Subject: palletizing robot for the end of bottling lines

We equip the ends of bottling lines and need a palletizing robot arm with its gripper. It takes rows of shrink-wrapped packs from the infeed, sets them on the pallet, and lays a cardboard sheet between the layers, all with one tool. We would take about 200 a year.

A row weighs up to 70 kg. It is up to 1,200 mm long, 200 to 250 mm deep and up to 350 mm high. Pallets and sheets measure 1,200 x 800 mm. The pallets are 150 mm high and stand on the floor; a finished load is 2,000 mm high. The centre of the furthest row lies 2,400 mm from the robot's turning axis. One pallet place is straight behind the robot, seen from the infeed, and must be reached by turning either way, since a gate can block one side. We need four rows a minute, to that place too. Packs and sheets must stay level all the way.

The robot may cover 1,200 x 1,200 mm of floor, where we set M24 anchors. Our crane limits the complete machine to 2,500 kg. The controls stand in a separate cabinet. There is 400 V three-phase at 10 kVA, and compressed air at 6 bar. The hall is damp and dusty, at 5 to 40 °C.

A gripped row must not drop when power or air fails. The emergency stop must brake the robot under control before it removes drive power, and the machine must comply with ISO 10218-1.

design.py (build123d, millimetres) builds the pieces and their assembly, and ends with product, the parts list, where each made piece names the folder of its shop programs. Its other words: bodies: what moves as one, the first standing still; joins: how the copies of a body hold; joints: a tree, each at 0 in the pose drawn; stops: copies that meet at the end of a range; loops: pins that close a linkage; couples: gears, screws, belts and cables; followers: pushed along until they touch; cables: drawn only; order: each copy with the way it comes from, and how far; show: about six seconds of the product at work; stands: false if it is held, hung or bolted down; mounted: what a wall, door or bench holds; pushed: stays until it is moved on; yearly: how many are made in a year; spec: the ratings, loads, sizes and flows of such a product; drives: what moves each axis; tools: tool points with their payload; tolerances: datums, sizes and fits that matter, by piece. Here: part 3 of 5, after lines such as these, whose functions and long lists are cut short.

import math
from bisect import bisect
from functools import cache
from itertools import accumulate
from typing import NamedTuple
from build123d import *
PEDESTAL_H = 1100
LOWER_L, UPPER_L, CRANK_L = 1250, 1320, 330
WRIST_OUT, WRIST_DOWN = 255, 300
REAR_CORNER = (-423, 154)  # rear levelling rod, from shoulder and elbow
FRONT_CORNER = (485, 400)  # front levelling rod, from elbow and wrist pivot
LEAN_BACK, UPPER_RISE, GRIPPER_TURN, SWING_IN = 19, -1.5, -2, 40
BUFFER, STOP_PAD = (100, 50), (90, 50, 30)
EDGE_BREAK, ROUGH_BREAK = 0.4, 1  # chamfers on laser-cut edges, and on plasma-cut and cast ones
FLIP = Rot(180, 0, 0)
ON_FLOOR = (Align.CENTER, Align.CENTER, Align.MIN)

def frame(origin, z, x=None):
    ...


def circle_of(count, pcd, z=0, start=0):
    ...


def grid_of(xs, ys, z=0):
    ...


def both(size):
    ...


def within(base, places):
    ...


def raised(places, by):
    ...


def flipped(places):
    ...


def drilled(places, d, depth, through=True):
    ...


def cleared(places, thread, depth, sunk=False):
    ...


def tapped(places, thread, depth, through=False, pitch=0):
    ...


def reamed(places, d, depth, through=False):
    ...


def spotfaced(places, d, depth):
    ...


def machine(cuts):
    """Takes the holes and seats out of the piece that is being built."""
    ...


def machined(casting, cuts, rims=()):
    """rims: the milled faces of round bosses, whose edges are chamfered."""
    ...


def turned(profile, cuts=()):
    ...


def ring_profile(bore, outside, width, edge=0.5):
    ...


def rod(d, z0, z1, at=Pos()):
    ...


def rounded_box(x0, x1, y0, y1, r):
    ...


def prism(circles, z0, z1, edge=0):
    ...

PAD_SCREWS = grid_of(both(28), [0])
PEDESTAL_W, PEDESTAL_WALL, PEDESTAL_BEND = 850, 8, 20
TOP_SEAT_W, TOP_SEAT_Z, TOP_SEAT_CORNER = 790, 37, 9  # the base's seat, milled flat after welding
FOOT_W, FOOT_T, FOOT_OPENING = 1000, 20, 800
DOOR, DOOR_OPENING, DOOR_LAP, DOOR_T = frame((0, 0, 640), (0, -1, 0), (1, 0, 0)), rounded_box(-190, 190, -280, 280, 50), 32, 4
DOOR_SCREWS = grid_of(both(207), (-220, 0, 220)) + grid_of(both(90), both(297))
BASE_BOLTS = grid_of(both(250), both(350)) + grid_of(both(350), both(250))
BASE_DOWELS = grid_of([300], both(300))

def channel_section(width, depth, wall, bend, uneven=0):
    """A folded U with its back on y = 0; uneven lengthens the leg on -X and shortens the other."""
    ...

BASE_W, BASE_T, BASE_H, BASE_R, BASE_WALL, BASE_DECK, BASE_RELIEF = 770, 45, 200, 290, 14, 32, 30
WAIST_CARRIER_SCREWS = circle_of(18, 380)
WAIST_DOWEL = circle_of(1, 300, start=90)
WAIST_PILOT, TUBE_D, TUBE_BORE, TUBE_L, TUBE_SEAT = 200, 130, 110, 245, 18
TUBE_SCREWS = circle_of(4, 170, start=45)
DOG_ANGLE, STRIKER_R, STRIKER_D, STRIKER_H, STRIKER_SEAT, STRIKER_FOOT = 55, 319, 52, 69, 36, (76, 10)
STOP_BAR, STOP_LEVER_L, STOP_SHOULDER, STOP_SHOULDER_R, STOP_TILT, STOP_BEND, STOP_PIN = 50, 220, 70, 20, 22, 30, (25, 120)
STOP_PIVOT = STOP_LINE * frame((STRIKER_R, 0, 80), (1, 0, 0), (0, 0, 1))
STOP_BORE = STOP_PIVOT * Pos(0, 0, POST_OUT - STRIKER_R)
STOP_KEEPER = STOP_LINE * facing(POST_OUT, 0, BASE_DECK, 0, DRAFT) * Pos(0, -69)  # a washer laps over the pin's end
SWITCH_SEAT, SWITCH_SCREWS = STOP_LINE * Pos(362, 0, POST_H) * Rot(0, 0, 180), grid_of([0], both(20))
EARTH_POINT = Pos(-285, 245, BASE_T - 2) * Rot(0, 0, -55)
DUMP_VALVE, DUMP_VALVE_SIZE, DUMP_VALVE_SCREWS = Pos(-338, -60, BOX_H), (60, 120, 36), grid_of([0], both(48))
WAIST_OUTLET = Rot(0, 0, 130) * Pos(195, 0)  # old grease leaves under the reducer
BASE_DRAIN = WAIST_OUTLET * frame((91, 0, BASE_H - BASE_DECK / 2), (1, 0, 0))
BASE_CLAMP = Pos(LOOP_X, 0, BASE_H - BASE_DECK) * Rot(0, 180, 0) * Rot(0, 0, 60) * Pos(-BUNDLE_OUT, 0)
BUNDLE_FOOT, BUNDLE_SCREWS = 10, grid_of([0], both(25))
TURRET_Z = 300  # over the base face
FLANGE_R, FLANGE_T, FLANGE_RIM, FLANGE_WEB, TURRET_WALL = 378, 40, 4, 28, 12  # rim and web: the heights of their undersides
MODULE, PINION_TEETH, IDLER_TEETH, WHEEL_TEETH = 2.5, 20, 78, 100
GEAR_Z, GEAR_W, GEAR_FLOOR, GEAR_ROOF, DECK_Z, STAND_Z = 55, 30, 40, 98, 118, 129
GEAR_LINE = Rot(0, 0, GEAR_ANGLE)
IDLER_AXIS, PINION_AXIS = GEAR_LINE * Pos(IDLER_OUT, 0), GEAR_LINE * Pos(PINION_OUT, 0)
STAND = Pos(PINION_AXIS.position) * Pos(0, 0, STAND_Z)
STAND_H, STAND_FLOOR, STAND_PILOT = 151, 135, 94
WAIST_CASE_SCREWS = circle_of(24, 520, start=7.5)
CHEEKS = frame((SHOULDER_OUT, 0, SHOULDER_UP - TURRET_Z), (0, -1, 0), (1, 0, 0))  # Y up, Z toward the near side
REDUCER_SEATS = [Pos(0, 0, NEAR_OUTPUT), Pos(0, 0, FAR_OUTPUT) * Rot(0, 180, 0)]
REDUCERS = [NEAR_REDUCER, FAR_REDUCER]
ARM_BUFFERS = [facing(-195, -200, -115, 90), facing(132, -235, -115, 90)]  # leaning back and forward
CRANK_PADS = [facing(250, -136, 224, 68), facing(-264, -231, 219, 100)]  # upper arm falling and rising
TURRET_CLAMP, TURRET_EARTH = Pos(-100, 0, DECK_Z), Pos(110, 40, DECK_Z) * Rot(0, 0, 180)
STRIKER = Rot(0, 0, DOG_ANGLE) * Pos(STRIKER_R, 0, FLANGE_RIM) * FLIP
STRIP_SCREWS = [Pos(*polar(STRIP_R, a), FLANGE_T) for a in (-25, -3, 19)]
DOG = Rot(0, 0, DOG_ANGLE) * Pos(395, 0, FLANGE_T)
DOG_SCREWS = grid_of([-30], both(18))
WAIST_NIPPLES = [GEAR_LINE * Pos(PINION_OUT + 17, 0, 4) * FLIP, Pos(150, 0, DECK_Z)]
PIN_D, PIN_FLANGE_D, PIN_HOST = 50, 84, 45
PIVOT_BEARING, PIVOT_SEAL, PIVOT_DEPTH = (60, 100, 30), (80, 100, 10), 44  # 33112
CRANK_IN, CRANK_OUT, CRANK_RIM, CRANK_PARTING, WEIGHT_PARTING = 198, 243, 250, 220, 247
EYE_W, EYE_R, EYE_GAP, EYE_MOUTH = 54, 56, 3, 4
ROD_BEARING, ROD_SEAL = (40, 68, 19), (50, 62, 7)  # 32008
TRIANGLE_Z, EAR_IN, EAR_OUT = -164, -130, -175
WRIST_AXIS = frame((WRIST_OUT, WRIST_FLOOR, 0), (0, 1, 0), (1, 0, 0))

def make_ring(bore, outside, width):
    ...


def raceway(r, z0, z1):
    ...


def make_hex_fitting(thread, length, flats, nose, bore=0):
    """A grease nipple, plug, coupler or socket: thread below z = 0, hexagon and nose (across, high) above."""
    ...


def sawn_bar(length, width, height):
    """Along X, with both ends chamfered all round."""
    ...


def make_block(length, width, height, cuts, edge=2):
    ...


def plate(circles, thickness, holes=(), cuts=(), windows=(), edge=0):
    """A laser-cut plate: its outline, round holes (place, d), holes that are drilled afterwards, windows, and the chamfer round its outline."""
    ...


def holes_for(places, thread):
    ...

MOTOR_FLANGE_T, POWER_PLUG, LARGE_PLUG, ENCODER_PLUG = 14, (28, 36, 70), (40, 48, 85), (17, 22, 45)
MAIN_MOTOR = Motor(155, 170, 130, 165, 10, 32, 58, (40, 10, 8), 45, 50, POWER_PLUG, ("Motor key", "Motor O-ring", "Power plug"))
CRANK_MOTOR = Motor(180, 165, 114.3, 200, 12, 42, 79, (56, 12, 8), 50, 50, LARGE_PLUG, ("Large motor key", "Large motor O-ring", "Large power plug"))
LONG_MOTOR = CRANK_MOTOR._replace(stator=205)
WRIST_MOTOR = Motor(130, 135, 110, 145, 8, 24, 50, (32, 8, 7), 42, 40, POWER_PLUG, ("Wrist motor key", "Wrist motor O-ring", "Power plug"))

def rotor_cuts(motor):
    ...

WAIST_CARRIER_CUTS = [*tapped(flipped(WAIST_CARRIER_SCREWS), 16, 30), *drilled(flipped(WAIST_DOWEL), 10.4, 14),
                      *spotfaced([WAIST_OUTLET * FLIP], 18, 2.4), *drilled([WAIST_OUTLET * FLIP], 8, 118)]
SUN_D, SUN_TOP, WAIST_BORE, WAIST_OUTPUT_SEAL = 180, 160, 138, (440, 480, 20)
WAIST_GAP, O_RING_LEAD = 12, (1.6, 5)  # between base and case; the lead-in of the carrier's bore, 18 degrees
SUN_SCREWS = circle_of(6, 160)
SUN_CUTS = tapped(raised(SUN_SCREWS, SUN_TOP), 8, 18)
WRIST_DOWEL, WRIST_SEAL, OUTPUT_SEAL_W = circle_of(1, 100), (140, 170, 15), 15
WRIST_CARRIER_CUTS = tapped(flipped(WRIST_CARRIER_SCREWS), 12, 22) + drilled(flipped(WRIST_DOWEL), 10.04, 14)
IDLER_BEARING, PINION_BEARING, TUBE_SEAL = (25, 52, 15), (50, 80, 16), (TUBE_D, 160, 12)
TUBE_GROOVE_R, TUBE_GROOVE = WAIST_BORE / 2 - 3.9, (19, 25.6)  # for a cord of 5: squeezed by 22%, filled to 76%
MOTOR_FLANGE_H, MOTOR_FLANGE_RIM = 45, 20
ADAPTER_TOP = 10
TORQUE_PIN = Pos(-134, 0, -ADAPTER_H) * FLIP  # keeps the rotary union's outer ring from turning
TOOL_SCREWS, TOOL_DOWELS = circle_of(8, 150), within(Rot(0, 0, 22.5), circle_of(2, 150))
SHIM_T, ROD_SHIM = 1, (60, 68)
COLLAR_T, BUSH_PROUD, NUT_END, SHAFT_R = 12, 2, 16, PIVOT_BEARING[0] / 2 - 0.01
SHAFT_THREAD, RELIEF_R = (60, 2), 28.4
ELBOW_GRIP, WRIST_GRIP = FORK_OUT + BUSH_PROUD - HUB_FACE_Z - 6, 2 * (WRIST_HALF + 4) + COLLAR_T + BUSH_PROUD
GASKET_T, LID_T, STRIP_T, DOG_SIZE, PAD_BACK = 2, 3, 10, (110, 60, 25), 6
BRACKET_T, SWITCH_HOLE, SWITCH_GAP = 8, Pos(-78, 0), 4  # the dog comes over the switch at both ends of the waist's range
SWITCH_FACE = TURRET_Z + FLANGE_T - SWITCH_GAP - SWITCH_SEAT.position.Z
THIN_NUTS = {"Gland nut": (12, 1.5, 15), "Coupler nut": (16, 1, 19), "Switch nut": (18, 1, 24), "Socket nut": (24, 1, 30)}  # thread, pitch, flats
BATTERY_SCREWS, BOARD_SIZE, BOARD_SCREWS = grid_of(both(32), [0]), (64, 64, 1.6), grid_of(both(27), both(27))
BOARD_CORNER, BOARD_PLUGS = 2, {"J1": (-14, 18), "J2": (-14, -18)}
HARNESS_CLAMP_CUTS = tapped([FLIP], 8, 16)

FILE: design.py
def make_panel_socket(span):
    with BuildPart() as socket:
        add(make_block(span + 10, 43, 4, cleared(grid_of(both(span / 2), both(16), 4), 4, 4)))
        add([prism(rounded_box(*both(span / 2 - 5.5), -21, 21, 5), 4, 28), prism(rounded_box(*both(span / 2 - 9.5), -16.5, 16.5, 3), -18, 0)])
    return socket.part


def make_panel_plug(span):
    with BuildPart() as hood:
        add([prism(rounded_box(*both(span / 2 - 5.5), -21, 21, 5), 28, 85, 2), rod(40, 85, 110)])
    return hood.part


def make_battery():
    with BuildPart() as battery:
        add(make_block(74, 20, 4, cleared(raised(BATTERY_SCREWS, 4), 4, 4)))
        add(prism(rounded_box(-27, 27, -9, 9, 3), 4, 22))
    return battery.part


def make_board_post():
    return machined(make_hex_fitting(3, 3, 5.5, (5, 4)), tapped([Pos(0, 0, 10)], 3, 6))


def make_battery_board():
    length, width, thickness = BOARD_SIZE
    return plate(rounded_box(-length / 2, length / 2, -width / 2, width / 2, BOARD_CORNER), thickness, [(at, 3.2) for at in BOARD_SCREWS])


# ---------------------------------------------------------------- Gripper (origin on the tool flange, X along it, Z up)
DISC_D, DISC_T, GUARD_D, GUARD_T, GUARD_H = 484, 20, 484.8, 1.5, 93
HEAD_SIZE, HEAD_WINDOW = (510, 460, 10), 350
HEAD_OUTLINE = rounded_box(*both(HEAD_SIZE[0] / 2), *both(HEAD_SIZE[1] / 2), 6)
HEAD_SCREWS, HEAD_DOWELS, HOSE_HOLE = circle_of(8, 410, start=22.5), circle_of(2, 410), Pos(-110, 0)
UNION_BORE, UNION_RACE, UNION_D, UNION_H = 190, 250, 310, 58  # a rotary union round the tool flange, inside the guard
UNION_SCREWS, UNION_PORT = circle_of(4, 220, start=45), Rot(0, 0, -70) * frame((172, 20, 32), (0, 1, 0))
UNION_CUTS = tapped(flipped(UNION_SCREWS), 6, 14)
GUARD_SCREWS = [Rot(0, 0, a) * frame((DISC_D / 2, 0, DISC_T / 2), (1, 0, 0)) for a in (45, 135, 225, 315)]
DISC_CUTS = [*cleared(raised(TOOL_SCREWS + HEAD_SCREWS, DISC_T), 10, DISC_T), *reamed(raised(TOOL_DOWELS + HEAD_DOWELS, DISC_T), 10, DISC_T, True),
             *cleared(raised(UNION_SCREWS, DISC_T), 6, DISC_T), *tapped(GUARD_SCREWS, 6, 12)]
GUARD_OUT = (GUARD_D - DISC_D) / 2 + GUARD_T
GUARD_CUTS = cleared(raised(GUARD_SCREWS, GUARD_OUT), 6, 2 * GUARD_T)
HEAD_CUTS = tapped(raised(HEAD_SCREWS, HEAD_SIZE[2]), 10, HEAD_SIZE[2], True)
FRAME_T, FRAME_TUBE, TUBE_Y, TUBE_Z, WEB_X = 10, (60, 3, 1384), 215, -180, 245
PIPE, PIPE_AT = (14, 1, 1290), (12, 48)  # air rail over the front tube
FEED_AT = 40
PIPE_CUTS = drilled([frame((-PIPE[0] / 2, 0, PIPE[2] / 2 + FEED_AT), (-1, 0, 0))], 6, 3)
WEB_OUTLINE = [(TUBE_Y, TUBE_Z, 42), (218, -34, 4), (-218, -34, 4), (-TUBE_Y, TUBE_Z, 42), (-110, -145, -40), (110, -145, -40)]
WEB_CUTS = drilled(raised(grid_of(both(TUBE_Y + PIPE_AT[0]), [TUBE_Z + PIPE_AT[1]]), FRAME_T), PIPE[0] + 1, FRAME_T)
LUG_T, LUG_XS, LUG_BOLT, LUG_SHIM = 20, (-620, -400, 400, 620), -92, 2  # shims, cut from sheet of 1 to 3, are picked for each gap
LUG_OUTLINE = [(LUG_SHIM - 26, -111, 4), (2, -111, 4), (16, -50, -10), (0, 0, 42), (*PIPE_AT, 19), (0, 0, 42), (LUG_SHIM - 34, -35, -4)]
LUG_CUTS = cleared([frame((6, LUG_BOLT, LUG_T / 2), (1, 0, 0))], 10, 36)
COVER_SIZE, COVER_T, COVER_BEND, COVER_Y, COVER_Z = (400, 42, 120), 3, 3, -292, -230
COVER_LUG_SCREWS = grid_of([56], both(18))
COVER_LUG_CUTS = tapped(raised(COVER_LUG_SCREWS, FRAME_T), 6, FRAME_T, True)
COVER_SCREWS = [frame((side * COVER_SIZE[0] / 2, -TUBE_Y - at.position.X - COVER_Y, TUBE_Z + at.position.Y - COVER_Z), (side, 0, 0))
                for side in (-1, 1) for at in COVER_LUG_SCREWS]
COVER_CUTS = cleared(COVER_SCREWS, 6, COVER_T)
PILLOW_SCREWS, PILLOW_H = grid_of([0], both(47.5)), 33.3  # UCP204
END_PLATE_CUTS = tapped(raised(PILLOW_SCREWS, FRAME_T), 10, FRAME_T, True)
CYLINDER_PIVOT = (400, -60)
REGULATORS, REGULATOR_SCREWS = grid_of((120, 250), [0]), grid_of(both(18), [0])
REGULATOR_BAR_CUTS = tapped([at * screw * Pos(0, 0, FRAME_T) for at in REGULATORS for screw in REGULATOR_SCREWS], 4, FRAME_T, True)
PRESSURE_SWITCH = Pos(232, -205, HEAD_SIZE[2])
HEAD_CUTS += tapped([PRESSURE_SWITCH], 10, HEAD_SIZE[2], True) + reamed(raised(HEAD_DOWELS, HEAD_SIZE[2]), 10, HEAD_SIZE[2], True)


def make_tool_adapter():
    return plate([(0, 0, DISC_D / 2)], DISC_T, [(Pos(), 110), (HOSE_HOLE, 44)], DISC_CUTS, edge=EDGE_BREAK)


def make_union_rotor():
    return turned([(UNION_BORE / 2, 0), *raceway(UNION_RACE / 2, 0, UNION_H), (UNION_BORE / 2, UNION_H)], UNION_CUTS)


def make_union_stator():
    """X points forward on the wrist."""
    race = UNION_RACE / 2 + 0.04
    with BuildPart() as ring:
        add(turned([(race, 3), (UNION_D / 2, 3, 2), (UNION_D / 2, UNION_H, 2), *raceway(race, 0, UNION_H)[:0:-1]]))
        add(UNION_PORT * prism(rounded_box(-22, 22, -22, 22, 4), -40, 0))
        with Locations((TORQUE_PIN.position.X - 3, 0, UNION_H)):
            Box(18, 10.4, 22, mode=Mode.SUBTRACT)
    return ring.part


def make_hose_guard():
    return turned(ring_profile(GUARD_D, GUARD_D + 2 * GUARD_T, GUARD_H, EDGE_BREAK), GUARD_CUTS)


def make_head_plate():
    with BuildPart() as head:
        add(plate(HEAD_OUTLINE, HEAD_SIZE[2], [(Pos(), HEAD_WINDOW)]))
        chamfer(head.faces().filter_by(Plane.XY).edges(), EDGE_BREAK)
        machine(HEAD_CUTS)
    return head.part


def make_frame_web():
    tubes = [(at, FRAME_TUBE[0] + 0.4) for at in grid_of(both(TUBE_Y), [TUBE_Z])]
    return plate(WEB_OUTLINE, FRAME_T, tubes, WEB_CUTS, edge=EDGE_BREAK)


def make_frame_tube():
    d, wall, length = FRAME_TUBE
    return make_ring(d - 2 * wall, d, length)


def make_air_rail():
    d, wall, length = PIPE
    return machined(make_ring(d - 2 * wall, d, length), PIPE_CUTS)


def make_beam_lug():
    return plate(LUG_OUTLINE, LUG_T, [(Pos(), FRAME_TUBE[0] + 0.4), (Pos(*PIPE_AT), PIPE[0] + 0.4)], LUG_CUTS)


def make_lug_shim():
    return plate(rounded_box(-LUG_T / 2, LUG_T / 2, -18, 48, 2), LUG_SHIM, holes_for([Pos()], 10))


def make_cover_lug():
    return plate([(0, 0, 39), (62, -26, 6), (62, 26, 6)], FRAME_T, [(Pos(), FRAME_TUBE[0] + 0.4)], COVER_LUG_CUTS)


def make_tube_end_plate():
    return plate(rounded_box(-38, 38, -66, 66, 8), FRAME_T, [(Pos(), 10)], END_PLATE_CUTS)


def make_cylinder_lug():
    reach = CYLINDER_PIVOT[0] - WEB_X - FRAME_T / 2
    return plate([(2, -22, 2), (reach, 0, 14), (2, 22, 2)], FRAME_T, cuts=CYLINDER_LUG_CUTS)


def make_regulator_bar():
    return plate(rounded_box(0, 280, -15, 15, 2), FRAME_T, cuts=REGULATOR_BAR_CUTS)


CYLINDER_LUG_CUTS = reamed([Pos(CYLINDER_PIVOT[0] - WEB_X - FRAME_T / 2, 0, FRAME_T)], 10, FRAME_T, True)

# The clamp: a fixed rear row of plates, and a front row that slides on two profile rails.
BEAM_SIZE, BEAM_Y, BEAM_Z = (1380, 20, 80), 175, -295
BEAM_TOP, BEAM_INSIDE, BEAM_OUTSIDE = BEAM_Z + BEAM_SIZE[2], BEAM_Y - BEAM_SIZE[1] / 2, BEAM_Y + BEAM_SIZE[1] / 2
END_RAIL_X, BRIDGE_X, CLAMP_X, CLAMP_Z, JAW_STROKE = 680, 560, 240, -250, 100
BRIDGE_SIZE, RISER_SIZE, JAW_BEAM_SIZE, ANGLE = (60, 366, 15), (60, 90, 44), (1390, 40, 60), (80, 10, 100)
# Each rail lies against a milled shoulder, and both bridges in seats milled in one set-up; the jaw is run to and fro as they are tightened.
BRIDGE_SEAT, RAIL_SIZE, RAIL_SHOULDER = (61, 1), (28, 320, 26), 3
JAW_YS, JAW_TOP = (80, 225), -305
JAW_PLATE, JAW_PITCH, JAW_COUNT, JAW_PAD, PLATE_CORNER = (180, 470, 6), 200, 7, (176, 400, 3), 3
JAW_OUTLINE = rounded_box(*both(JAW_PLATE[0] / 2), -JAW_PLATE[1], 0, PLATE_CORNER)
RIB_X, RIB_T, RIB_OUTLINE = 52, 10, [(2, 2, 2), (372, 2, 2), (372, 10, 2), (112, 32, -20), (50, 38, 4), (4, 38, 4)]  # 12 high beside a pack of 350
JAW_XS = [JAW_PITCH * (k - (JAW_COUNT - 1) / 2) for k in range(JAW_COUNT)]
# The ribs run to the plate's top edge, and the lower row has a screw close to each side of each: they carry the prying moment, not the sheet.
JAW_SCREWS = grid_of(both(RIB_X + 18), [-12]) + grid_of([x + dx for x in both(RIB_X) for dx in both(18)], [-44])
HANGER_SCREWS = grid_of(both(18), [0])
HANGER_XS = (*both(CLAMP_X), *both(BRIDGE_X))
CLAMP_SCREWS = grid_of(both(23.25), both(23.25))  # ISO 21287, bore 50

BRIDGE_SCREWS, DECK_SCREWS = grid_of(both(18), both(BEAM_Y)), grid_of(both(110), both(BEAM_Y))
RAIL_SCREWS, BLOCK_SCREWS = grid_of([0], (-120, -40, 40, 120)), grid_of(both(20), both(30))  # size 30
VALVE_SCREWS = grid_of(both(105), both(45))
TERMINAL_CUTS = tapped(flipped(VALVE_SCREWS), 6, 14)


def beam_face(x, z):
    """A place on a side beam's outer face, by the gripper's x and z."""
    return frame((x, -BEAM_SIZE[1] / 2, z - BEAM_Z), (0, -1, 0), (1, 0, 0))


END_RAIL_SCREWS = [beam_face(x, BEAM_Z + z) for x in both(END_RAIL_X) for z in (20, 60)]
BEAM_CUTS = [*tapped([beam_face(x, TUBE_Z + LUG_BOLT) for x in LUG_XS], 10, BEAM_SIZE[1], True), *cleared(END_RAIL_SCREWS, 8, BEAM_SIZE[1]),
             *tapped(grid_of([x + dx for x in both(BRIDGE_X) for dx in both(18)], [0], BEAM_SIZE[2] - BRIDGE_SEAT[1]), 8, 17),
             *tapped(grid_of(both(110), [0], BEAM_SIZE[2]), 6, 14)]
FRONT_BEAM_CUTS = BEAM_CUTS + cleared([beam_face(x, CLAMP_Z) * at for x in both(CLAMP_X) for at in CLAMP_SCREWS], 8, BEAM_SIZE[1], True)
BLEED_VALVE = beam_face(0, CLAMP_Z)
FRONT_BEAM_CUTS += tapped([BLEED_VALVE], 16, BEAM_SIZE[1], True)
REAR_BEAM_CUTS = BEAM_CUTS + tapped([beam_face(x, CLAMP_Z) for x in HANGER_XS], 10, BEAM_SIZE[1], True)
END_RAIL_CUTS = tapped([frame((side * BEAM_INSIDE, 0, z), (side, 0, 0)) for side in (-1, 1) for z in (20, 60)], 8, 22)
BRIDGE_CUTS = cleared(raised(BRIDGE_SCREWS, BRIDGE_SIZE[2]), 8, BRIDGE_SIZE[2]) + tapped(flipped(RAIL_SCREWS), 8, BRIDGE_SIZE[2], True)
RISER_SINK = 14
RISER_CUTS = spotfaced(flipped(BLOCK_SCREWS), 15, RISER_SINK) + cleared(flipped(BLOCK_SCREWS), 8, RISER_SIZE[2]) + tapped(flipped(HANGER_SCREWS), 10, 22)
JAW_SEATS = [frame((x, -JAW_BEAM_SIZE[1] / 2, JAW_BEAM_SIZE[2] - 5), (0, -1, 0), (1, 0, 0)) for x in JAW_XS]
JAW_BEAM_CUTS = [*cleared([Pos(x, 0) * at * FLIP for x in HANGER_XS for at in HANGER_SCREWS], 10, JAW_BEAM_SIZE[2]),
                 *tapped([place * at for place in JAW_SEATS for at in JAW_SCREWS], 8, 16)]
ANGLE_BOLT = frame((0, 0, CLAMP_Z - JAW_TOP), (0, -1, 0))
ANGLE_CUTS = cleared([ANGLE_BOLT], 10, ANGLE[1]) + tapped(within(Pos(0, 40) * FLIP, HANGER_SCREWS), 10, ANGLE[1], True)
BLOCK_CUTS = tapped(flipped(BLOCK_SCREWS), 8, 12)
CLAMP_BARREL_L, CLAMP_ROD_END, COUPLER_L, COUPLER_THREAD = 145, 247, 28, 22
CLAMP_BARREL_CUTS, CLAMP_ROD_CUTS = tapped(flipped(CLAMP_SCREWS), 8, 17), tapped([Pos(0, 0, CLAMP_ROD_END)], 10, 16)


def side_beam(cuts):
    with BuildPart() as beam:
        add(sawn_bar(*BEAM_SIZE))
        with Locations(grid_of(both(BRIDGE_X), [0], BEAM_SIZE[2])):
            Box(BRIDGE_SEAT[0], BEAM_SIZE[1], 2 * BRIDGE_SEAT[1], mode=Mode.SUBTRACT)
        machine(cuts)
    return beam.part


def make_front_beam():
    return side_beam(FRONT_BEAM_CUTS)


def make_rear_beam():
    return side_beam(REAR_BEAM_CUTS)


def make_end_rail():
    return make_block(2 * BEAM_INSIDE, *BEAM_SIZE[1:], END_RAIL_CUTS, 0)


def make_guide_bridge():
    with BuildPart() as bridge:
        Box(*BRIDGE_SIZE, align=ON_FLOOR)
        with Locations((RAIL_SIZE[0] / 2, 0)):
            Box((BRIDGE_SIZE[0] - RAIL_SIZE[0]) / 2, RAIL_SIZE[1], RAIL_SHOULDER, align=(Align.MIN, Align.CENTER, Align.MAX))
        machine(BRIDGE_CUTS)
    return bridge.part


def make_jaw_riser():
    return make_block(*RISER_SIZE, RISER_CUTS, 0)


def make_jaw_beam():
    return machined(sawn_bar(*JAW_BEAM_SIZE), JAW_BEAM_CUTS)


def make_jaw_angle():
    leg, wall, length = ANGLE
    with BuildPart() as angle:
        with BuildSketch(Plane.YZ):
            Polygon((0, 0), (leg, 0), (leg, wall), (wall, wall), (wall, leg), (0, leg), align=None)
        extrude(amount=length / 2, both=True)
        machine(ANGLE_CUTS)
    return angle.part


def make_jaw_plate():
    return plate(JAW_OUTLINE, JAW_PLATE[2], holes_for(JAW_SCREWS, 8), edge=EDGE_BREAK)


def make_jaw_rib():
    return plate(RIB_OUTLINE, RIB_T, edge=EDGE_BREAK)


def make_jaw_pad():
    width, height, thickness = JAW_PAD
    return plate(rounded_box(-width / 2, width / 2, 0, height, PLATE_CORNER), thickness)


def make_valve_deck():
    return plate(rounded_box(-125, 125, -183, 183, 4), 4, holes_for(DECK_SCREWS + VALVE_SCREWS, 6))


def make_valve_cover():
    width, depth, height = COVER_SIZE
    with BuildPart() as cover:
        extrude(channel_section(width, depth, COVER_T, COVER_BEND), height)
        chamfer(cover.faces().filter_by(Plane.XY).edges(), EDGE_BREAK)
        machine(COVER_CUTS)
    return cover.part


def make_valve_terminal():
    with BuildPart() as terminal:
        add(make_block(230, 110, 26, TERMINAL_CUTS))
        with Locations(grid_of(range(-75, 76, 30), [0], 26)):
            Box(26, 104, 40, align=ON_FLOOR)
    return terminal.part


def make_guide_rail():
    return make_block(*RAIL_SIZE, spotfaced(flipped(RAIL_SCREWS), 14, 10) + cleared(flipped(RAIL_SCREWS), 8, 26), 0) - rail_grooves(0)


def rail_grooves(play):
    return [rod(7 - 2 * play, -200, 200, frame((x, 0, 9), (0, 1, 0))) for x in both(14)]


def make_guide_block():
    with BuildPart() as block:
        add(make_block(60, 120, 39, BLOCK_CUTS))
        add(Pos(0, 0, 19) * (Solid.make_box(28.1, 130, 30, Plane((-14.05, -65, -0.5))) - rail_grooves(0.05)), mode=Mode.SUBTRACT)
    return block.part


def make_clamp_barrel():
    with BuildPart() as barrel:
        add(make_block(64, 64, CLAMP_BARREL_L, CLAMP_BARREL_CUTS, 3))
        add([rod(50, 10, 25 + JAW_STROKE), rod(20.1, 20, CLAMP_BARREL_L)], mode=Mode.SUBTRACT)
    return barrel.part


def make_clamp_rod():
    return machined(rod(49.9, 10 + JAW_STROKE, 25 + JAW_STROKE) + rod(20, 20 + JAW_STROKE, CLAMP_ROD_END), CLAMP_ROD_CUTS)


def make_rod_coupler():
    return turned([(0, -14), (5, -14, 0.5), (5, 0), (16, 0, 2), (16, COUPLER_L - 6, 2), (10, COUPLER_L - 6), (10, COUPLER_L), (0, COUPLER_L)],
                  tapped([Pos(0, 0, COUPLER_L)], 10, COUPLER_THREAD, True))


# The sheet arms (X along the arm from its shaft, Z along the shaft).
SWING_X = FRAME_TUBE[2] / 2 + FRAME_T + PILLOW_H
ARM_HALF, ARM_L, ARM_W, ARM_T, LEVER_L, LEVER_EYE = 300, 585, 44, 12, 185, (-120, 45)
ARM_OUTLINE = rounded_box(-LEVER_L - ARM_W / 2, ARM_L, *both(ARM_W / 2), 10)
SWING_SHAFT_D, SHAFT_FLATS, TIE_ROD_D = 20, 16, 16
CHANNEL, CHANNEL_T = (50, 28, 570), 2
CHANNEL_FLOOR = 32  # the width of the floor's end that the chamfer mill reaches
EJECTOR_Z, HOLDER_Z, CHANNEL_SCREWS = 330, 540, grid_of(both(18), [0])
HOLDER_TURN = 12.7  # swung down, the cups stand square, 1130 apart and 25 under the plates, for a sheet of 1200 x 800
CHANNEL_SEATS = {side: [frame((0, CHANNEL_T, z), (0, 1, 0), (0, 0, 1)) * Rot(0, 0, turn)
                        for z, turn in ((EJECTOR_Z, 0), (HOLDER_Z, -side * HOLDER_TURN), (60, 0))] for side in (1, -1)}
CHANNEL_CUTS = cleared([place * at for place in (*CHANNEL_SEATS[1], CHANNEL_SEATS[-1][1]) for at in CHANNEL_SCREWS], 4, CHANNEL_T)
FITTING_CUTS = tapped(flipped(CHANNEL_SCREWS), 4, 10)
SHAFT_HALF = ARM_HALF + ARM_T - 0.5
SWING_SHAFT_CUTS = tapped([Pos(0, 0, SHAFT_HALF), FLIP * Pos(0, 0, SHAFT_HALF)], 8, 16)
TIE_ROD_CUTS = tapped([Pos(0, 0, ARM_HALF), FLIP * Pos(0, 0, ARM_HALF)], 8, 18)
LEVER_CUTS = reamed([Pos(*LEVER_EYE, FRAME_T)], 10, FRAME_T, True)


def swing_frame(angle):
    return frame((-SWING_X, 0, TUBE_Z), (0, -1, 0), (1, 0, 0)) * Rot(0, 0, angle - 90)


SWING_PIVOT = Vector(-CYLINDER_PIVOT[0], 0, CYLINDER_PIVOT[1])
SWING_REACH = (swing_frame(SWING_IN) * Pos(*LEVER_EYE)).position - SWING_PIVOT
SWING_DOWN, SWING_UP, SWING_BARREL_L = 60, 65, 262
SWING_STROKE = SWING_DOWN + SWING_UP


def make_swing_arm():
    with BuildPart() as arm:
        add(plate(ARM_OUTLINE, ARM_T, holes_for(grid_of((-LEVER_L, -50), [0]), 8), edge=EDGE_BREAK))
        with BuildSketch():
            Circle(SWING_SHAFT_D / 2 + 0.1)
            Rectangle(2 * SWING_SHAFT_D, SHAFT_FLATS + 0.2, mode=Mode.INTERSECT)
        extrude(amount=ARM_T, mode=Mode.SUBTRACT)
    return arm.part


def make_arm_channel():
    width, depth, length = CHANNEL
    with BuildPart() as channel:
        extrude(channel_section(width, depth, CHANNEL_T, CHANNEL_T), length)
        chamfer(channel.faces().group_by(Axis.Y)[-1].edges(), EDGE_BREAK)
        add(frame((0, 0, length / 2), (0, 1, 0), (0, 0, 1)) * sawn_bar(length, width, 2 * depth), mode=Mode.INTERSECT)
        with BuildSketch(Plane.YZ), Locations((CHANNEL_T, 0), (CHANNEL_T, length)):
            RegularPolygon(EDGE_BREAK, 4)
        extrude(amount=CHANNEL_FLOOR / 2, both=True, mode=Mode.SUBTRACT)
        machine(CHANNEL_CUTS)
    return channel.part


def make_swing_shaft():
    with BuildPart() as shaft:
        Cylinder(SWING_SHAFT_D / 2, 2 * SHAFT_HALF)
        with Locations([(0, y, z) for y in both(SHAFT_FLATS / 2 + 5) for z in both(ARM_HALF + ARM_T / 2)]):
            Box(SWING_SHAFT_D, 10, ARM_T, mode=Mode.SUBTRACT)
        machine(SWING_SHAFT_CUTS)
    return shaft.part


def make_tie_rod():
    return machined(rod(TIE_ROD_D, -ARM_HALF, ARM_HALF), TIE_ROD_CUTS)


def make_swing_lever():
    circles = [(-LEVER_L, 0, 22), (0, 0, 22), (-90, 37, -15), (*LEVER_EYE, 14), (-150, 37, -15)]
    return plate(circles, FRAME_T, [(Pos(), SWING_SHAFT_D + 0.3), (Pos(-LEVER_L, 0), TIE_ROD_D + 0.3), *holes_for(grid_of([-140], both(10)), 8)],
                 LEVER_CUTS)


def clevis(at):
    """An ISO 8140 fork for a pin of 10 along Y, open toward -Z."""
    with BuildPart() as fork:
        with Locations((0, 0, 9)):
            Box(20, 20, 42)
        Box(20, FRAME_T + 0.4, 40, mode=Mode.SUBTRACT)
        Cylinder(5, 20, rotation=(90, 0, 0), mode=Mode.SUBTRACT)
    return at * fork.part


def make_swing_barrel():
    with BuildPart() as barrel:
        add([clevis(Pos()), prism(rounded_box(-22.5, 22.5, -22.5, 22.5, 7), 30, SWING_BARREL_L - 18, 1), rod(30, 40, SWING_BARREL_L)])
        add([rod(32, 55, 70 + SWING_STROKE), rod(12.1, 60, SWING_BARREL_L)], mode=Mode.SUBTRACT)
    return barrel.part


def make_swing_rod():
    eye = SWING_REACH.length
    with BuildPart() as piston:
        add([rod(31.9, 55 + SWING_DOWN, 70 + SWING_DOWN), rod(12, 60 + SWING_DOWN, eye - 25), rod(19, eye - 48, eye - 28),
             clevis(Pos(0, 0, eye) * FLIP)])
    return piston.part


def make_clevis_pin():
    return turned([(0, -14), (4.98, -14, 0.5), (4.98, -11.15), (4, -11.15), (4, -10.1), (4.98, -10.1), (4.98, 10), (7, 10), (7, 13), (0, 13)])


def make_e_clip():
    with BuildPart() as clip:
        add(make_ring(8, 16, 1))
        with Locations((6, 0)):
            Box(12, 7, 4, mode=Mode.SUBTRACT)
    return clip.part


def make_pillow_block():
    axis = frame((0, 0, PILLOW_H), (1, 0, 0))
    with BuildPart() as housing:
        add(make_block(38, 127, 15, cleared(raised(PILLOW_SCREWS, 15), 10, 15), 8))
        add(rod(64, -12, 12, axis))
        add(axis * turned([(0, -12), *raceway(16.04, -12, 12), (0, 12)]), mode=Mode.SUBTRACT)
    return housing.part


INSERT_SET_SCREW = frame((-16, 0, 17), (-1, 0, 0))
INSERT_CUTS = tapped([INSERT_SET_SCREW], 6, 7, True)


def make_pillow_insert():
    return turned([(SWING_SHAFT_D / 2, -12), *raceway(16, -12, 12), (16, 22), (SWING_SHAFT_D / 2, 22)], INSERT_CUTS)


def make_ejector():
    return make_block(70, 20, 18, FITTING_CUTS)


def make_cup_holder():
    with BuildPart() as holder:
        add(make_block(50, 26, 18, FITTING_CUTS))
        add([rod(12, -45, 0, CUP_AT), rod(8, 0, 8, CUP_AT)])
    return holder.part


CUP_AT = frame((70, 0, 9), (1, 0, 0))


def make_suction_cup():
    return turned([(3.85, 0), (9, 0), (9, 7), (15, 11), (10, 15), (20, 23), (18.5, 24), (7, 16), (11, 11), (3.85, 9)])


def make_regulator():
    with BuildPart() as regulator:
        add(make_block(48, 44, 15, cleared(raised(REGULATOR_SCREWS, 15), 4, 15)))
        add([rod(26, 15, 42), rod(28, 0, 42, frame((0, 12, 15), (0, 1, 0)))])
    return regulator.part


def make_rail_tee():
    across = frame((0, 0, 30), (1, 0, 0))
    with BuildPart() as tee:
        add([rod(22, 0, 42), rod(14, -15, 15, across)])
        add([rod(PIPE[0], 0, 15), rod(10, 0, 35), rod(5, -15, 15, across)], mode=Mode.SUBTRACT)
    return tee.part


def make_rail_saddle():
    inward = frame((0, 0, 0), (-1, 0, 0))
    with BuildPart() as saddle:
        add([rod(22, -12, 12), rod(14, 0, 22, inward)])
        add([rod(PIPE[0], -12, 12), rod(6, 0, 22, inward)], mode=Mode.SUBTRACT)
    return saddle.part


# ---------------------------------------------------------------- Where the links stand
BASE = Pos(0, 0, PEDESTAL_H) * Rot(0, 0, -90)
TURRET = BASE * Pos(0, 0, TURRET_Z)
SHOULDER = TURRET * CHEEKS
LEAN, RISE = Rot(0, 0, 90 + LEAN_BACK), Rot(0, 0, UPPER_RISE)
LOWER, CRANK = SHOULDER * LEAN, SHOULDER * RISE
ELBOW = SHOULDER * Pos(*polar(LOWER_L, 90 + LEAN_BACK))
UPPER = ELBOW * RISE
WRIST = ELBOW * Pos(*polar(UPPER_L, UPPER_RISE))
AXIS_4 = WRIST * WRIST_AXIS
GRIPPER = Pos((WRIST * Pos(WRIST_OUT, -WRIST_DOWN)).position) * Rot(0, 0, GRIPPER_TURN)
EYE_MIDDLE = PIN_HOST + EYE_GAP + EYE_W / 2  # from a pin's flange
DRIVE_ROD_AT = SHOULDER * Pos(*polar(-CRANK_L, UPPER_RISE), CRANK_OUT - EYE_MIDDLE) * LEAN
REAR_ROD_AT = SHOULDER * Pos(*REAR_CORNER, EAR_IN - EYE_MIDDLE) * LEAN
FRONT_ROD_AT = ELBOW * Pos(*FRONT_CORNER, EAR_OUT + EYE_MIDDLE) * RISE


# ---------------------------------------------------------------- Pieces
CREAM, BLUE, SKY, BLACK = "#d6cfb4 paint", "#14479a paint", "#2c6cb4 paint", "#17181c paint"
URETHANE = "#c9bd98 plastic"
IRON, STEEL, LOADED_STEEL, SHAFT_STEEL, SHEET = "ductile iron", "mild steel S235", "structural steel S355", "alloy steel 42CrMo4", "steel DC01"
CAST_ALU, ALU, SHEET_ALU, STAINLESS = "aluminium A356", "aluminium 6061-T6", "aluminium 5052-H32", "stainless steel 304"
pieces, places, bodies, joins = {}, {}, {"frame": []}, []


def made(material, finish, *names, **more):
    for name in names:
        pieces[name] = {"folder": name.lower().replace(" ", "_"), "material": material, "finish": finish, **more}


def bought(what, finish, grams, **more):
    """grams: the mass of each part of the unit, by its piece's name."""
    for name, mass in grams.items():
        pieces[name] = {"bought": what, "finish": finish, **({"grams": mass} if mass else {}), **more}


def thread(male, d, pitch, z0, z1, at=Pos()):
    return {"male": male, "d": d, "pitch": pitch, "from": spot(at, 0, 0, z0), "to": spot(at, 0, 0, z1)}


def spot(at, *xyz):
    return [round(v, 4) for v in (at * Pos(*xyz)).position]


def way(at, *xyz):
    return [round(v, 6) for v in ((at * Pos(*(xyz or (0, 0, 1)))).position - at.position).normalized()]


made(STEEL, BLUE, "Pedestal foot", "Pedestal shell", "Pedestal rear shell", "Pedestal door", "Pedestal top")
made(IRON, CREAM, "Base", "Turret", "Lower arm", "Crank", "Drive rod", "Rear rod", "Front rod")
made("cast iron", CREAM, "Counterweight")
made(CAST_ALU, CREAM, "Upper arm", "Triangle", "Wrist housing")
made(ALU, CREAM, "Motor stand", "Wrist adapter", "Pivot cover", "Hub cap", "Rod cap", "Seal cap")
made(SHAFT_STEEL, "blackened steel", "Centre wheel", "Idler", "Pinion", "Idler shaft", "Rod pin", "Tail pin", "Crank stub", "Striker")
made(SHAFT_STEEL, "blackened steel", "Elbow shaft", threads=[thread(True, *SHAFT_THREAD, ELBOW_GRIP - 2, ELBOW_GRIP + NUT_END)])
made(SHAFT_STEEL, "blackened steel", "Wrist shaft", threads=[thread(True, *SHAFT_THREAD, WRIST_GRIP - 2, WRIST_GRIP + NUT_END)])
made("steel C45", "blackened steel", "Cable tube", "Idler spacer", "Elbow spacer", "Wrist spacer", "Hub spacer", "Keeper", "Tool flange",
     "Pivot bush", "Tail bush", "Cone spacer")
made("steel C45", CREAM, "Pivot collar", "Motor flange", "Long motor flange")
made(LOADED_STEEL, CREAM, "Stop lever")
made(SHEET, CREAM, "Connector panel", "Access cover")
made(STEEL, CREAM, "Waist dog", "Switch bracket")
made(SHEET, BLACK, "Socket plate")
made(SHEET, "zinc steel", "Lug shim")
made(STEEL, BLACK, "Zero strip")
made(LOADED_STEEL, BLACK, "Jaw angle")
made("rubber NBR", "black rubber", "Panel gasket")
made("rubber NBR", "#4a4c48 rubber", "Jaw pad")
made(STEEL, SKY, "Head plate", "Frame web", "Frame tube", "Beam lug", "Cover lug", "Tube end plate", "Cylinder lug", "Regulator bar", "Swing lever",
     "Arm channel")
made(LOADED_STEEL, SKY, "Swing arm")
made(LOADED_STEEL, "#5a4a44 paint", "Swing shaft", "Tie rod")
made(ALU, "aluminium", "Tool adapter", "Front beam", "Rear beam")
made(ALU, "#303034 paint", "End rail", "Guide bridge", "Jaw riser", "Jaw beam")
made(SHEET_ALU, "aluminium", "Jaw plate", "Jaw rib", "Valve deck")
made(STAINLESS, "stainless steel", "Hose guard", "Valve cover", "Air rail")

SERVO = "AC servomotor 400 V {} kW at {} rpm, 3000 rpm top, {} N m rated, {} N m peak, with 24 V spring brake {} N m and multi-turn absolute encoder"
MOTORS = {"Main": MAIN_MOTOR, "Long": LONG_MOTOR, "Crank": CRANK_MOTOR, "Wrist": WRIST_MOTOR}
for size, rating, masses in (("Main", (4.6, 2000, 22, 66, 35), (13000, 6500, 3500, 600)), ("Long", (7.5, 1500, 48, 119, 72), (19500, 10000, 4900, 600)),
                             ("Crank", (5.5, 1500, 35, 88, 50), (15000, 7500, 4400, 600)), ("Wrist", (1.5, 2000, 7, 21, 10), (6500, 3200, 1900, 400))):
    parts = [f"{size} motor {part}" for part in ("stator", "rotor", "brake", "encoder")]
    bought(SERVO.format(*rating), BLACK, dict(zip(parts, masses)))
    pieces[parts[1]]["finish"] = "steel"
    pieces[parts[2]]["threads"] = [thread(True, MOTORS[size].plug[0], 1, 0, 14, MOTORS[size].power_socket)]
    pieces[parts[3]]["threads"] = [thread(True, ENCODER_PLUG[0], 1, 0, 14, MOTORS[size].encoder_socket)]
bought("hollow cycloidal reducer RV-500C, 37.34:1, 4900 N m, with main bearings for 34 kN m", "#8d877c paint",
       {"Waist reducer carrier": 92000, "Waist reducer case": 56000, "Waist reducer sun": 6000})
bought("cycloidal reducer RV-450E, 192:1, 4410 N m, with main bearings for 8.8 kN m", CREAM,
       {"Shoulder reducer carrier": 42000, "Shoulder reducer case": 21000, "Shoulder input gear": 800})
bought("cycloidal reducer RV-700N, 183:1, 7000 N m, with main bearings for 15 kN m", CREAM,
       {"Arm reducer carrier": 68000, "Arm reducer case": 33000, "Arm input gear": 1500})
bought("cycloidal reducer RV-110E, 81:1, 1078 N m, with main bearings for 2.9 kN m", "steel",
       {"Wrist reducer carrier": 10500, "Wrist reducer case": 6500, "Wrist input gear": 500})
for name, what, mass in (("Pivot bearing", "tapered roller bearing 33112, 60 x 100 x 30", 900),
                         ("Rod bearing", "tapered roller bearing 32008, 40 x 68 x 19", 280),
                         ("Support bearing", "sealed spherical roller bearing 23024-2RS, 120 x 180 x 46, greased for life", 4200),
                         ("Pinion bearing", "sealed ball bearing 6010-2RS, 50 x 80 x 16", 260),
                         ("Idler bearing", "deep groove ball bearing 25 x 52 x 15, C3", 130)):
    bought(what, "steel", {f"{name} inner": mass / 2, f"{name} outer": mass / 2})
OUTPUT_SEALS = [(reducer.carrier, reducer.seal, OUTPUT_SEAL_W) for reducer in REDUCERS]
for name, size, mass in (("Pivot seal", PIVOT_SEAL, 60), ("Waist output seal", WAIST_OUTPUT_SEAL, 900), ("Rod seal", ROD_SEAL, 12), ("Tube seal", TUBE_SEAL, 130),
                         ("Shoulder output seal", OUTPUT_SEALS[0], 330), ("Arm output seal", OUTPUT_SEALS[1], 380), ("Wrist output seal", WRIST_SEAL, 160)):
    bought("radial lip seal DIN 3760 {} x {} x {}".format(*size), "black rubber", {name: mass}, material="rubber NBR")
bought("axial dust lip seal 440 x 556 x 15, for a gap of 12", "black rubber", {"Waist seal": 950}, material="rubber NBR")
O_RINGS = {"Waist O-ring": (473, 4), "Shoulder case O-ring": (323, 3), "Arm case O-ring": (348, 3), "Carrier O-ring": (253, 4), "Motor O-ring": (131, 3),
           "Large motor O-ring": (115, 3), "Wrist motor O-ring": (111, 3), "Wrist O-ring": (177, 3), "Flange O-ring": (59, 3), "Tube O-ring": (129, 5),
           "Stand O-ring": (83, 3), "Outlet O-ring": (11, 3)}
for name, size in O_RINGS.items():
    bought("ORING {}x{}".format(*size), "black rubber", {name: 0}, material="rubber NBR")
bought("ISO2338 25x70", "steel", {"Base dowel": 0})
bought("ISO2338 10x24", "steel", {"Dowel": 0})
bought("ISO2338 10x50", "steel", {"Torque pin": 0})
bought("hardened dowel pin ISO 8734, {} m6 x {}".format(*STOP_PIN), "steel", {"Stop pin": 460})
bought("relieved (diamond) locating pin 25 x 70, hardened and ground", "steel", {"Base locator": 190})
bought("relieved (diamond) locating pin 10 x 24, hardened and ground", "steel", {"Tool locator": 10})
bought("shim ring {} x {}, from a set of 0.3 to 1.3 in steps of 0.025".format(*ROD_SHIM), "steel", {"Rod shim": 0}, material="steel DC01")
bought("ISO7089 M20", "zinc steel", {"Base washer": 0})
bought("ISO7089 M10", "zinc steel", {"Adapter washer": 0})
bought("washer ISO 7093, 8.4 x 24 x 2", "zinc steel", {"Arm washer": 6})
bought("DIN6799 8", "blackened steel", {"Pin clip": 0})
bought("parallel key DIN 6885 A 10 x 8 x 40", "steel", {"Motor key": 24})
bought("parallel key DIN 6885 A 12 x 8 x 56", "steel", {"Large motor key": 40})
bought("parallel key DIN 6885 A 8 x 7 x 32", "steel", {"Wrist motor key": 13})
bought("self-locking slotted shaft nut M60x2, 80 x 11", "steel", {"Locknut": 170}, threads=[thread(False, *SHAFT_THREAD, 0, 11)])
bought("grease nipple M10", "brass", {"Grease nipple": 12}, threads=[thread(True, 10, 1.5, 0, -8)])
bought("grease nipple DIN 71412 M6", "brass", {"Pivot nipple": 4}, threads=[thread(True, 6, 1, 0, -6)])
bought("drain plug M10", "zinc steel", {"Drain plug": 12}, threads=[thread(True, 10, 1.5, 0, -8)])
bought("solid urethane stop buffer {} x {}, 92 Shore A, on a steel plate with stud M12".format(*BUFFER), URETHANE, {"Stop buffer": 700},
       threads=[thread(True, 12, 1.75, 0, -20)])
bought("solid urethane stop pad {} x {} x {}, 92 Shore A, on a steel back".format(*STOP_PAD), URETHANE, {"Stop pad": 330})
bought("ribbed push-in plug for an 8.5 hole", "#d6cfb4 rubber", {"Hole plug": 1}, material="rubber NBR")
bought("keyed motor power and brake plug, 630 V 40 A", BLACK, {"Power plug": 150}, threads=[thread(False, POWER_PLUG[0], 1, 0, 16)])
bought("keyed motor power and brake plug M40, 630 V 70 A", BLACK, {"Large power plug": 380}, threads=[thread(False, LARGE_PLUG[0], 1, 0, 16)])
bought("keyed encoder plug M17, 12 poles", BLACK, {"Encoder plug": 50}, threads=[thread(False, ENCODER_PLUG[0], 1, 0, 16)])
bought("keyed modular connector Han 24 B with latched hood, 690 V: 6 poles of 70 A, 6 of 40 A, 8 of 16 A and earth", "grey paint",
       {"Panel power socket": 420, "Panel power plug": 560})
bought("keyed modular connector Han 10 B with latched hood, 50 V: 75 poles of 4 A", "grey paint", {"Panel socket": 220, "Panel plug": 300})
bought("monitored two-channel 3/2 safety dump valve with soft start and silencer, G1/2, 24 V 4 W, 10 bar", BLACK, {"Dump valve": 750})
bought("push-button bleed valve, two ports for 6 mm tube, 10 bar, on a stud M16", "aluminium", {"Bleed valve": 90}, threads=[thread(True, 16, 2, 0, -18)])
bought("hollow rotary union with slip ring, bore 190: one air way G3/8, 10 bar, and 19 rings 24 V 2 A", "aluminium",
       {"Rotary union rotor": 2900, "Rotary union stator": 3600})
bought("bulkhead air coupler M16 x 1 for 12 mm tube, 10 bar", "brass", {"Air coupler": 45}, threads=[thread(True, 16, 1, 0, -12)])
bought("keyed signal socket with plug, M24 x 1, 19 poles, 24 V", "zinc steel", {"Tool socket": 90}, threads=[thread(True, 24, 1, 0, -12)])
bought("inductive proximity switch M18 x 1, 24 V, range 8 mm", BLACK, {"Waist switch": 90}, threads=[thread(True, 18, 1, 0, -80)])
bought("cable gland M12 x 1.5 for 3 to 6.5 mm", "brass", {"Cable gland": 15}, threads=[thread(True, 12, 1.5, 0, -9)])
for name, (size, lead, _) in THIN_NUTS.items():
    bought(f"thin counter nut M{size} x {lead}", "brass", {name: 0}, material="brass", threads=[thread(False, size, lead, 0, 4)])
bought("crimp ring terminal M8 for 6 to 16 mm2, protective earth", "copper", {"Earth lug": 6})
bought("split rubber cable grommet for a 52 hole", "black rubber", {"Grommet": 26}, material="rubber NBR")
bought("rubber-lined cable clamp 52 x 12 on a post M8", "zinc steel", {"Harness clamp": 170})
bought("split rubber-lined star clamp for ten lines, on a post with a foot for two M8", "black plastic", {"Bundle clamp": 600})
bought("split rubber liner for a 110 bore", "black rubber", {"Tube grommet": 80}, material="rubber NBR")
bought("rubber edge guard for a window 85 x 80", "black rubber", {"Edge guard": 60}, material="rubber NBR")
bought("primary lithium encoder battery 3.6 V 2.6 Ah in a holder, with fuse", "black plastic", {"Encoder battery": 35})
bought("hexagon spacer M3 x 10, male and female", "brass", {"Board post": 2}, threads=[thread(True, 3, 0.5, 0, -3), thread(False, 3, 0.5, 10, 4)])
made("FR4", "green plastic", "Battery board")
bought("profile rail guide HGH30HA, size 30, rail 320 long", "steel", {"Guide rail": 1430, "Guide block": 1160})
bought("compact pneumatic cylinder ISO 21287, bore 50, stroke 100, 6 bar, with a longer rod and position switches", "aluminium",
       {"Clamp cylinder barrel": 900, "Clamp cylinder rod": 450})
bought("self-aligning rod coupler M10, 2 mm and 4 degrees", "zinc steel", {"Rod coupler": 150},
       threads=[thread(True, 10, 1.5, 0, -14), thread(False, 10, 1.5, COUPLER_L, COUPLER_L - COUPLER_THREAD)])
bought(f"pneumatic cylinder ISO 15552, bore 32, stroke {SWING_STROKE}, 6 bar, with clevises and position switches", "aluminium",
       {"Swing cylinder barrel": 850, "Swing cylinder rod": 350})
bought("clevis pin 10 x 24 with groove", "zinc steel", {"Clevis pin": 18})
bought("pillow block ball bearing UCP204", "zinc steel", {"Pillow block": 520, "Pillow insert": 140})
bought("valve terminal, six 5/2 solenoid valves 24 V 1 W with pilot check valves", "#303034 paint", {"Valve terminal": 1900})
bought("vacuum ejector with release pulse, nozzle 1.0, 6 bar", "white plastic", {"Ejector": 40})
bought("in-line air filter for 6 mm tube", "white plastic", {"Line filter": 30})
bought("sprung suction cup holder, stroke 10", SKY, {"Cup holder": 90})
bought("bellows suction cup 40", "#2c6cb4 rubber", {"Suction cup": 12}, material="rubber NBR")
bought("pressure regulator G1/4, 0.5 to 8 bar", BLACK, {"Regulator": 180})
bought("pressure switch 24 V, 1 to 10 bar, on a stud M10", "copper", {"Pressure switch": 160}, threads=[thread(True, 10, 1.5, 0, -9)])
bought("compression tee, 14 mm pipe to two 6 mm tubes, with clamp ring", SKY, {"Rail tee": 35})
bought("saddle clamp for 14 mm pipe, with seal and 8 mm push-in port", SKY, {"Rail saddle": 30})
for name, cuts in (("Waist reducer carrier", WAIST_CARRIER_CUTS), ("Waist reducer sun", SUN_CUTS), ("Wrist reducer carrier", WRIST_CARRIER_CUTS),
                   ("Guide block", BLOCK_CUTS), ("Clamp cylinder barrel", CLAMP_BARREL_CUTS), ("Clamp cylinder rod", CLAMP_ROD_CUTS),
                   ("Valve terminal", TERMINAL_CUTS), ("Ejector", FITTING_CUTS), ("Line filter", FITTING_CUTS), ("Cup holder", FITTING_CUTS),
                   ("Pillow insert", INSERT_CUTS), ("Harness clamp", HARNESS_CLAMP_CUTS), ("Rotary union rotor", UNION_CUTS),
                   *((f"{size} motor rotor", rotor_cuts(motor)) for size, motor in MOTORS.items())):
    pieces[name]["threads"] = [thread(False, cut.d, cut.pitch, 0, -cut.depth, cut.at) for cut in cuts if cut.kind == "tap"]


# ---------------------------------------------------------------- Copies, joins and the order of assembly
UP, DOWN = [0, 0, 1], [0, 0, -1]
SCREW_NAMES = {"ISO4762": "Cap screw", "ISO10642": "Countersunk screw", "ISO7380": "Button screw", "ISO4026": "Set screw"}
screw_sizes, groups = {}, []


def copies(piece, body, *ats):
    """Places copies of a piece on a body, and gives their names."""
    before = len(places.setdefault(piece, []))
    places[piece] += ats
    names = [f"{piece}-{before + k + 1}" for k in range(len(ats))]
    bodies.setdefault(body, []).extend(names)
    return names


def last(piece):
    return f"{piece}-{len(places[piece])}"


def put(names, side=None, travel=60, join=None, to=()):
    joins.extend([name, other, join] for name in names for other in to)
    return [{"put": names, **({"from": side, "travel": travel} if side else {})}]


def group(name, steps, side=None, travel=0, **more):
    groups.append(name)
    name = f"{name} {groups.count(name)}"
    return [{"group": name, "steps": steps}, {**put([f"@{name}"], side, travel)[0], **more}]


def screws(d, length, body, ats, lift=0, standard="ISO4762", finish=None):
    """Cap screws are of class 12.9, countersunk and button heads of 10.9, all with thread lock: a step for each side that they come from."""
    piece = f"{SCREW_NAMES[standard]} M{d}x{length}, thread lock"
    pieces[piece] = {"bought": f"{standard} M{d}x{length}", "finish": finish or ("zinc steel" if standard == "ISO7380" else "blackened steel")}
    screw_sizes[piece], sides = (standard, d, length), {}
    for at in raised(ats, lift):
        sides.setdefault(tuple(way(at)), []).extend(copies(piece, body, at))
    return [step for side, names in sides.items() for step in put(names, list(side), length + 2)]


def fit(piece, body, at, travel=60, side=None, join=None, to=()):
    """One copy, which comes in along its own Z unless a side is given."""
    return put(copies(piece, body, at), side or way(at), travel, join, to)


def bearing(kind, inner_body, outer_body, at, travel, seat_in=None, side=None):
    rings = copies(f"{kind} bearing inner", inner_body, at) + copies(f"{kind} bearing outer", outer_body, at)
    if seat_in:
        joins.append([rings[1], seat_in, "press"])
    return put(rings, side or way(at), travel)


def motor_with_key(size, body, rotor, at, turn=Rot()):
    motor = MOTORS[size]
    parts = copies(f"{size} motor stator", body, at) + copies(f"{size} motor rotor", rotor, at * turn)
    parts += copies(f"{size} motor brake", body, at * Pos(0, 0, motor.stator))
    parts += copies(f"{size} motor encoder", body, at * Pos(0, 0, motor.stator + motor.brake))
    return put(parts) + fit(motor.fittings[0], rotor, at * turn * motor.key_at, 12, join="press", to=parts[1:2])


def motor_sockets(motor, at):
    return at * Pos(0, 0, motor.stator) * motor.power_socket, at * Pos(0, 0, motor.stator + motor.brake) * motor.encoder_socket


def mount_motor(size, body, at, steps, travel):
    motor = MOTORS[size]
    (power, encoder), (_, o_ring, plug) = motor_sockets(motor, at), motor.fittings
    return [*fit(o_ring, body, at * Pos(0, 0, -1.2), 20),
            *group("motor", steps, way(at), travel),
            *screws(motor.thread, 30, body, within(at, motor.screws), MOTOR_FLANGE_T),
            *fit(plug, body, power, 20), *fit("Encoder plug", body, encoder, 20)]


def grease_ports(body, drain, nipple):
    return fit("Drain plug", body, drain, 12) + fit("Grease nipple", body, nipple, 12)


def earth_lug(body, at):
    return fit("Earth lug", body, at, 20) + screws(8, 12, body, [at], 1.5)


def bundle_clamp(body, at):
    return fit("Bundle clamp", body, at, 20) + screws(8, 20, body, within(at, BUNDLE_SCREWS), BUNDLE_FOOT)


def stop_pads(body, ats):
    return [step for at in ats for step in fit("Stop pad", body, at, 20) + screws(8, 20, body, within(at, PAD_SCREWS), PAD_BACK)]


def hole_plugs(link, body, at, holes, sunk=0):
    """They shut the tooling holes that lead into a hollow link."""
    return [step for hole in holes for step in fit("Hole plug", body, at * hole.at * Pos(0, 0, -sunk), 15, join="press", to=[link])]


def bulkhead(piece, nut, body, backs, wall):
    """Fittings through a sheet, each with its nut behind."""
    return [step for at in backs for step in fit(piece, body, at * Pos(0, 0, wall), 20) + fit(nut, body, at * FLIP, 20)]


SHELLS = {name: Rot(0, 0, turn) * Pos(0, -PEDESTAL_W / 2, FOOT_T) for name, turn in (("Pedestal shell", 0), ("Pedestal rear shell", 180))}


def pedestal():
    steps, halves = put(copies("Pedestal foot", "frame", Pos())), [f"{name}-1" for name in SHELLS]
    for name, at in SHELLS.items():  # MAG fillet welds, and two butt seams ground flush
        steps += fit(name, "frame", at, join="weld", to=["Pedestal foot-1"])
    joins.append([*halves, "weld"])
    steps += fit("Pedestal top", "frame", BASE * Pos(0, 0, -TOP_SEAT_Z), join="weld", to=halves)
    for pin, at in zip(("Base dowel", "Base locator"), within(BASE, raised(BASE_DOWELS, -35))):
        steps += fit(pin, "frame", at * Rot(0, 0, 90), join="press", to=["Pedestal top-1"])
    return steps


def pedestal_door():
    """The arm travels with the harness's loop coiled in its base; the loop is let down through the door, which is then shut."""
    at = SHELLS["Pedestal rear shell"] * DOOR
    return fit("Pedestal door", "frame", at) + screws(8, 12, "frame", within(at, DOOR_SCREWS), DOOR_T)


STOP_LEVER_AT = BASE * STOP_PIVOT * Rot(0, 0, -STOP_TILT)

def waist():
    idler, carrier = TURRET * IDLER_AXIS * Pos(0, 0, GEAR_Z), BASE * Pos(0, 0, BASE_H)
    wheel = TURRET * GEAR_LINE * Pos(0, 0, GEAR_Z)
    idler_steps = put(copies("Idler", "idler", idler * Rot(0, 0, 180 / IDLER_TEETH)))
    for z in (IDLER_BEARING[2], 0):
        idler_steps += bearing("Idler", "turret", "idler", idler * Pos(0, 0, z), 40, "Idler-1", DOWN)
    idler_steps += fit("Idler spacer", "turret", idler * Pos(0, 0, GEAR_W))
    reducer = [*put(copies("Waist reducer carrier", "frame", carrier) + copies("Waist reducer case", "turret", carrier)
                    + copies("Waist reducer sun", "centre wheel", carrier * GEAR_LINE)),
               *fit("Waist output seal", "turret", carrier * Pos(0, 0, WAIST_GAP), 50, DOWN, "press", ["Waist reducer case-1"]),
               *fit("Waist O-ring", "turret", carrier * Pos(0, 0, 109.75), join="press", to=["Waist reducer case-1"]),
               *fit("Centre wheel", "centre wheel", wheel),
               *screws(8, 40, "centre wheel", within(wheel, SUN_SCREWS), GEAR_W)]
    striker = TURRET * STRIKER * Pos(0, 0, -STRIKER_FOOT[1])
    base = [*put(copies("Base", "frame", BASE)), *earth_lug("frame", BASE * EARTH_POINT),
            *fit("Stop lever", "stop lever", STOP_LEVER_AT, 200, UP),
            *fit("Stop pin", "frame", BASE * STOP_BORE * Pos(0, 0, -STOP_PIN[1] - 3), 130, join="press", to=["Base-1"]),
            *fit("Arm washer", "frame", BASE * STOP_KEEPER, 10), *screws(8, 16, "frame", [BASE * STOP_KEEPER], 2, "ISO7380"),
            *fit("Dump valve", "frame", BASE * DUMP_VALVE), *screws(6, 50, "frame", within(BASE * DUMP_VALVE, DUMP_VALVE_SCREWS), DUMP_VALVE_SIZE[2]),
            *fit("Drain plug", "frame", BASE * BASE_DRAIN, 12), *fit("Outlet O-ring", "frame", carrier * WAIST_OUTLET * Pos(0, 0, 1.2)),
            *fit("Switch bracket", "frame", BASE * SWITCH_SEAT), *screws(6, 16, "frame", within(BASE * SWITCH_SEAT, SWITCH_SCREWS), BRACKET_T),
            *fit("Cable tube", "frame", carrier * Pos(0, 0, -TUBE_SEAT)),
            *fit("Tube O-ring", "frame", carrier * Pos(0, 0, sum(TUBE_GROOVE) / 2 - TUBE_SEAT), 250, join="press", to=["Cable tube-1"]),
            *screws(6, 20, "frame", within(carrier, TUBE_SCREWS), 10 - TUBE_SEAT, "ISO10642"),
            *fit("Dowel", "frame", carrier * WAIST_DOWEL[0] * Pos(0, 0, -12), join="press", to=["Base-1"])]
    steps = [*put(copies("Turret", "turret", TURRET)),
             *fit("Striker", "turret", striker), *screws(20, 60, "turret", [striker], STRIKER_SEAT),
             *fit("Tube seal", "turret", TURRET * Pos(0, 0, GEAR_ROOF + TUBE_SEAL[2]) * FLIP, 130, join="press", to=["Turret-1"]),
             *group("idler", idler_steps, path=[[0, 0, -4], [-130 * v for v in way(idler, 1, 0, 0)], [0, 0, -130]]),
             *fit("Idler shaft", "turret", idler * Pos(0, 0, -8), 140, DOWN),
             *screws(10, 100, "turret", [idler * FLIP], 8),
             *group("waist reducer", reducer, DOWN, 120),
             *screws(12, 90, "turret", within(TURRET, flipped(WAIST_CASE_SCREWS)), 70),
             *fit("Waist seal", "frame", carrier, 30, DOWN, "press", ["Waist reducer carrier-1"]),
             *group("base", base, DOWN, 260),
             *screws(16, 55, "frame", within(carrier, flipped(WAIST_CARRIER_SCREWS)), BASE_DECK - 2),
             *grease_ports("turret", *within(TURRET, WAIST_NIPPLES)),
             *(step for end in (FLIP, Pos(0, 0, TUBE_L)) for step in
               fit("Tube grommet", "frame", carrier * Pos(0, 0, -TUBE_SEAT) * end * Pos(0, 0, -20), join="press", to=["Cable tube-1"])),
             *bundle_clamp("frame", BASE * BASE_CLAMP), *bundle_clamp("turret", TURRET * TURRET_CLAMP),
             *earth_lug("turret", TURRET * TURRET_EARTH)]
    bolts, switch = within(BASE, raised(BASE_BOLTS, BASE_T - 2)), BASE * SWITCH_SEAT * SWITCH_HOLE
    sensor = put(copies("Waist switch", "frame", switch * Pos(0, 0, SWITCH_FACE))) + fit("Switch nut", "frame", switch * Pos(0, 0, BRACKET_T), 70)
    return [*group("waist", steps, UP, 100),
            *(step for at in bolts for step in fit("Base washer", "frame", at, 40) + screws(20, 80, "frame", [at], 3)),
            *group("switch", sensor, UP, 40), *fit("Switch nut", "frame", switch * FLIP, 30),
            *fit("Zero strip", "turret", TURRET * Pos(0, 0, FLANGE_T), 20),
            *screws(8, 25, "turret", within(TURRET, STRIP_SCREWS), STRIP_T, "ISO10642"),
            *fit("Waist dog", "turret", TURRET * DOG, 20), *screws(8, 40, "turret", within(TURRET * DOG, DOG_SCREWS), DOG_SIZE[2]),
            *put(copies("Stop buffer", "turret", *within(SHOULDER, ARM_BUFFERS)), UP, 30), *stop_pads("turret", within(SHOULDER, CRANK_PADS))]


WAIST_MOTOR_AT = TURRET * STAND * Pos(0, 0, STAND_H)
SHOULDER_MOTORS_AT = [SHOULDER * side * Pos(0, 0, reducer.top + MOTOR_FLANGE_H) for side, reducer in zip(REDUCER_SEATS, REDUCERS)]
WRIST_MOTOR_AT = AXIS_4 * Pos(0, 0, ADAPTER_TOP) * Rot(0, 0, 90)
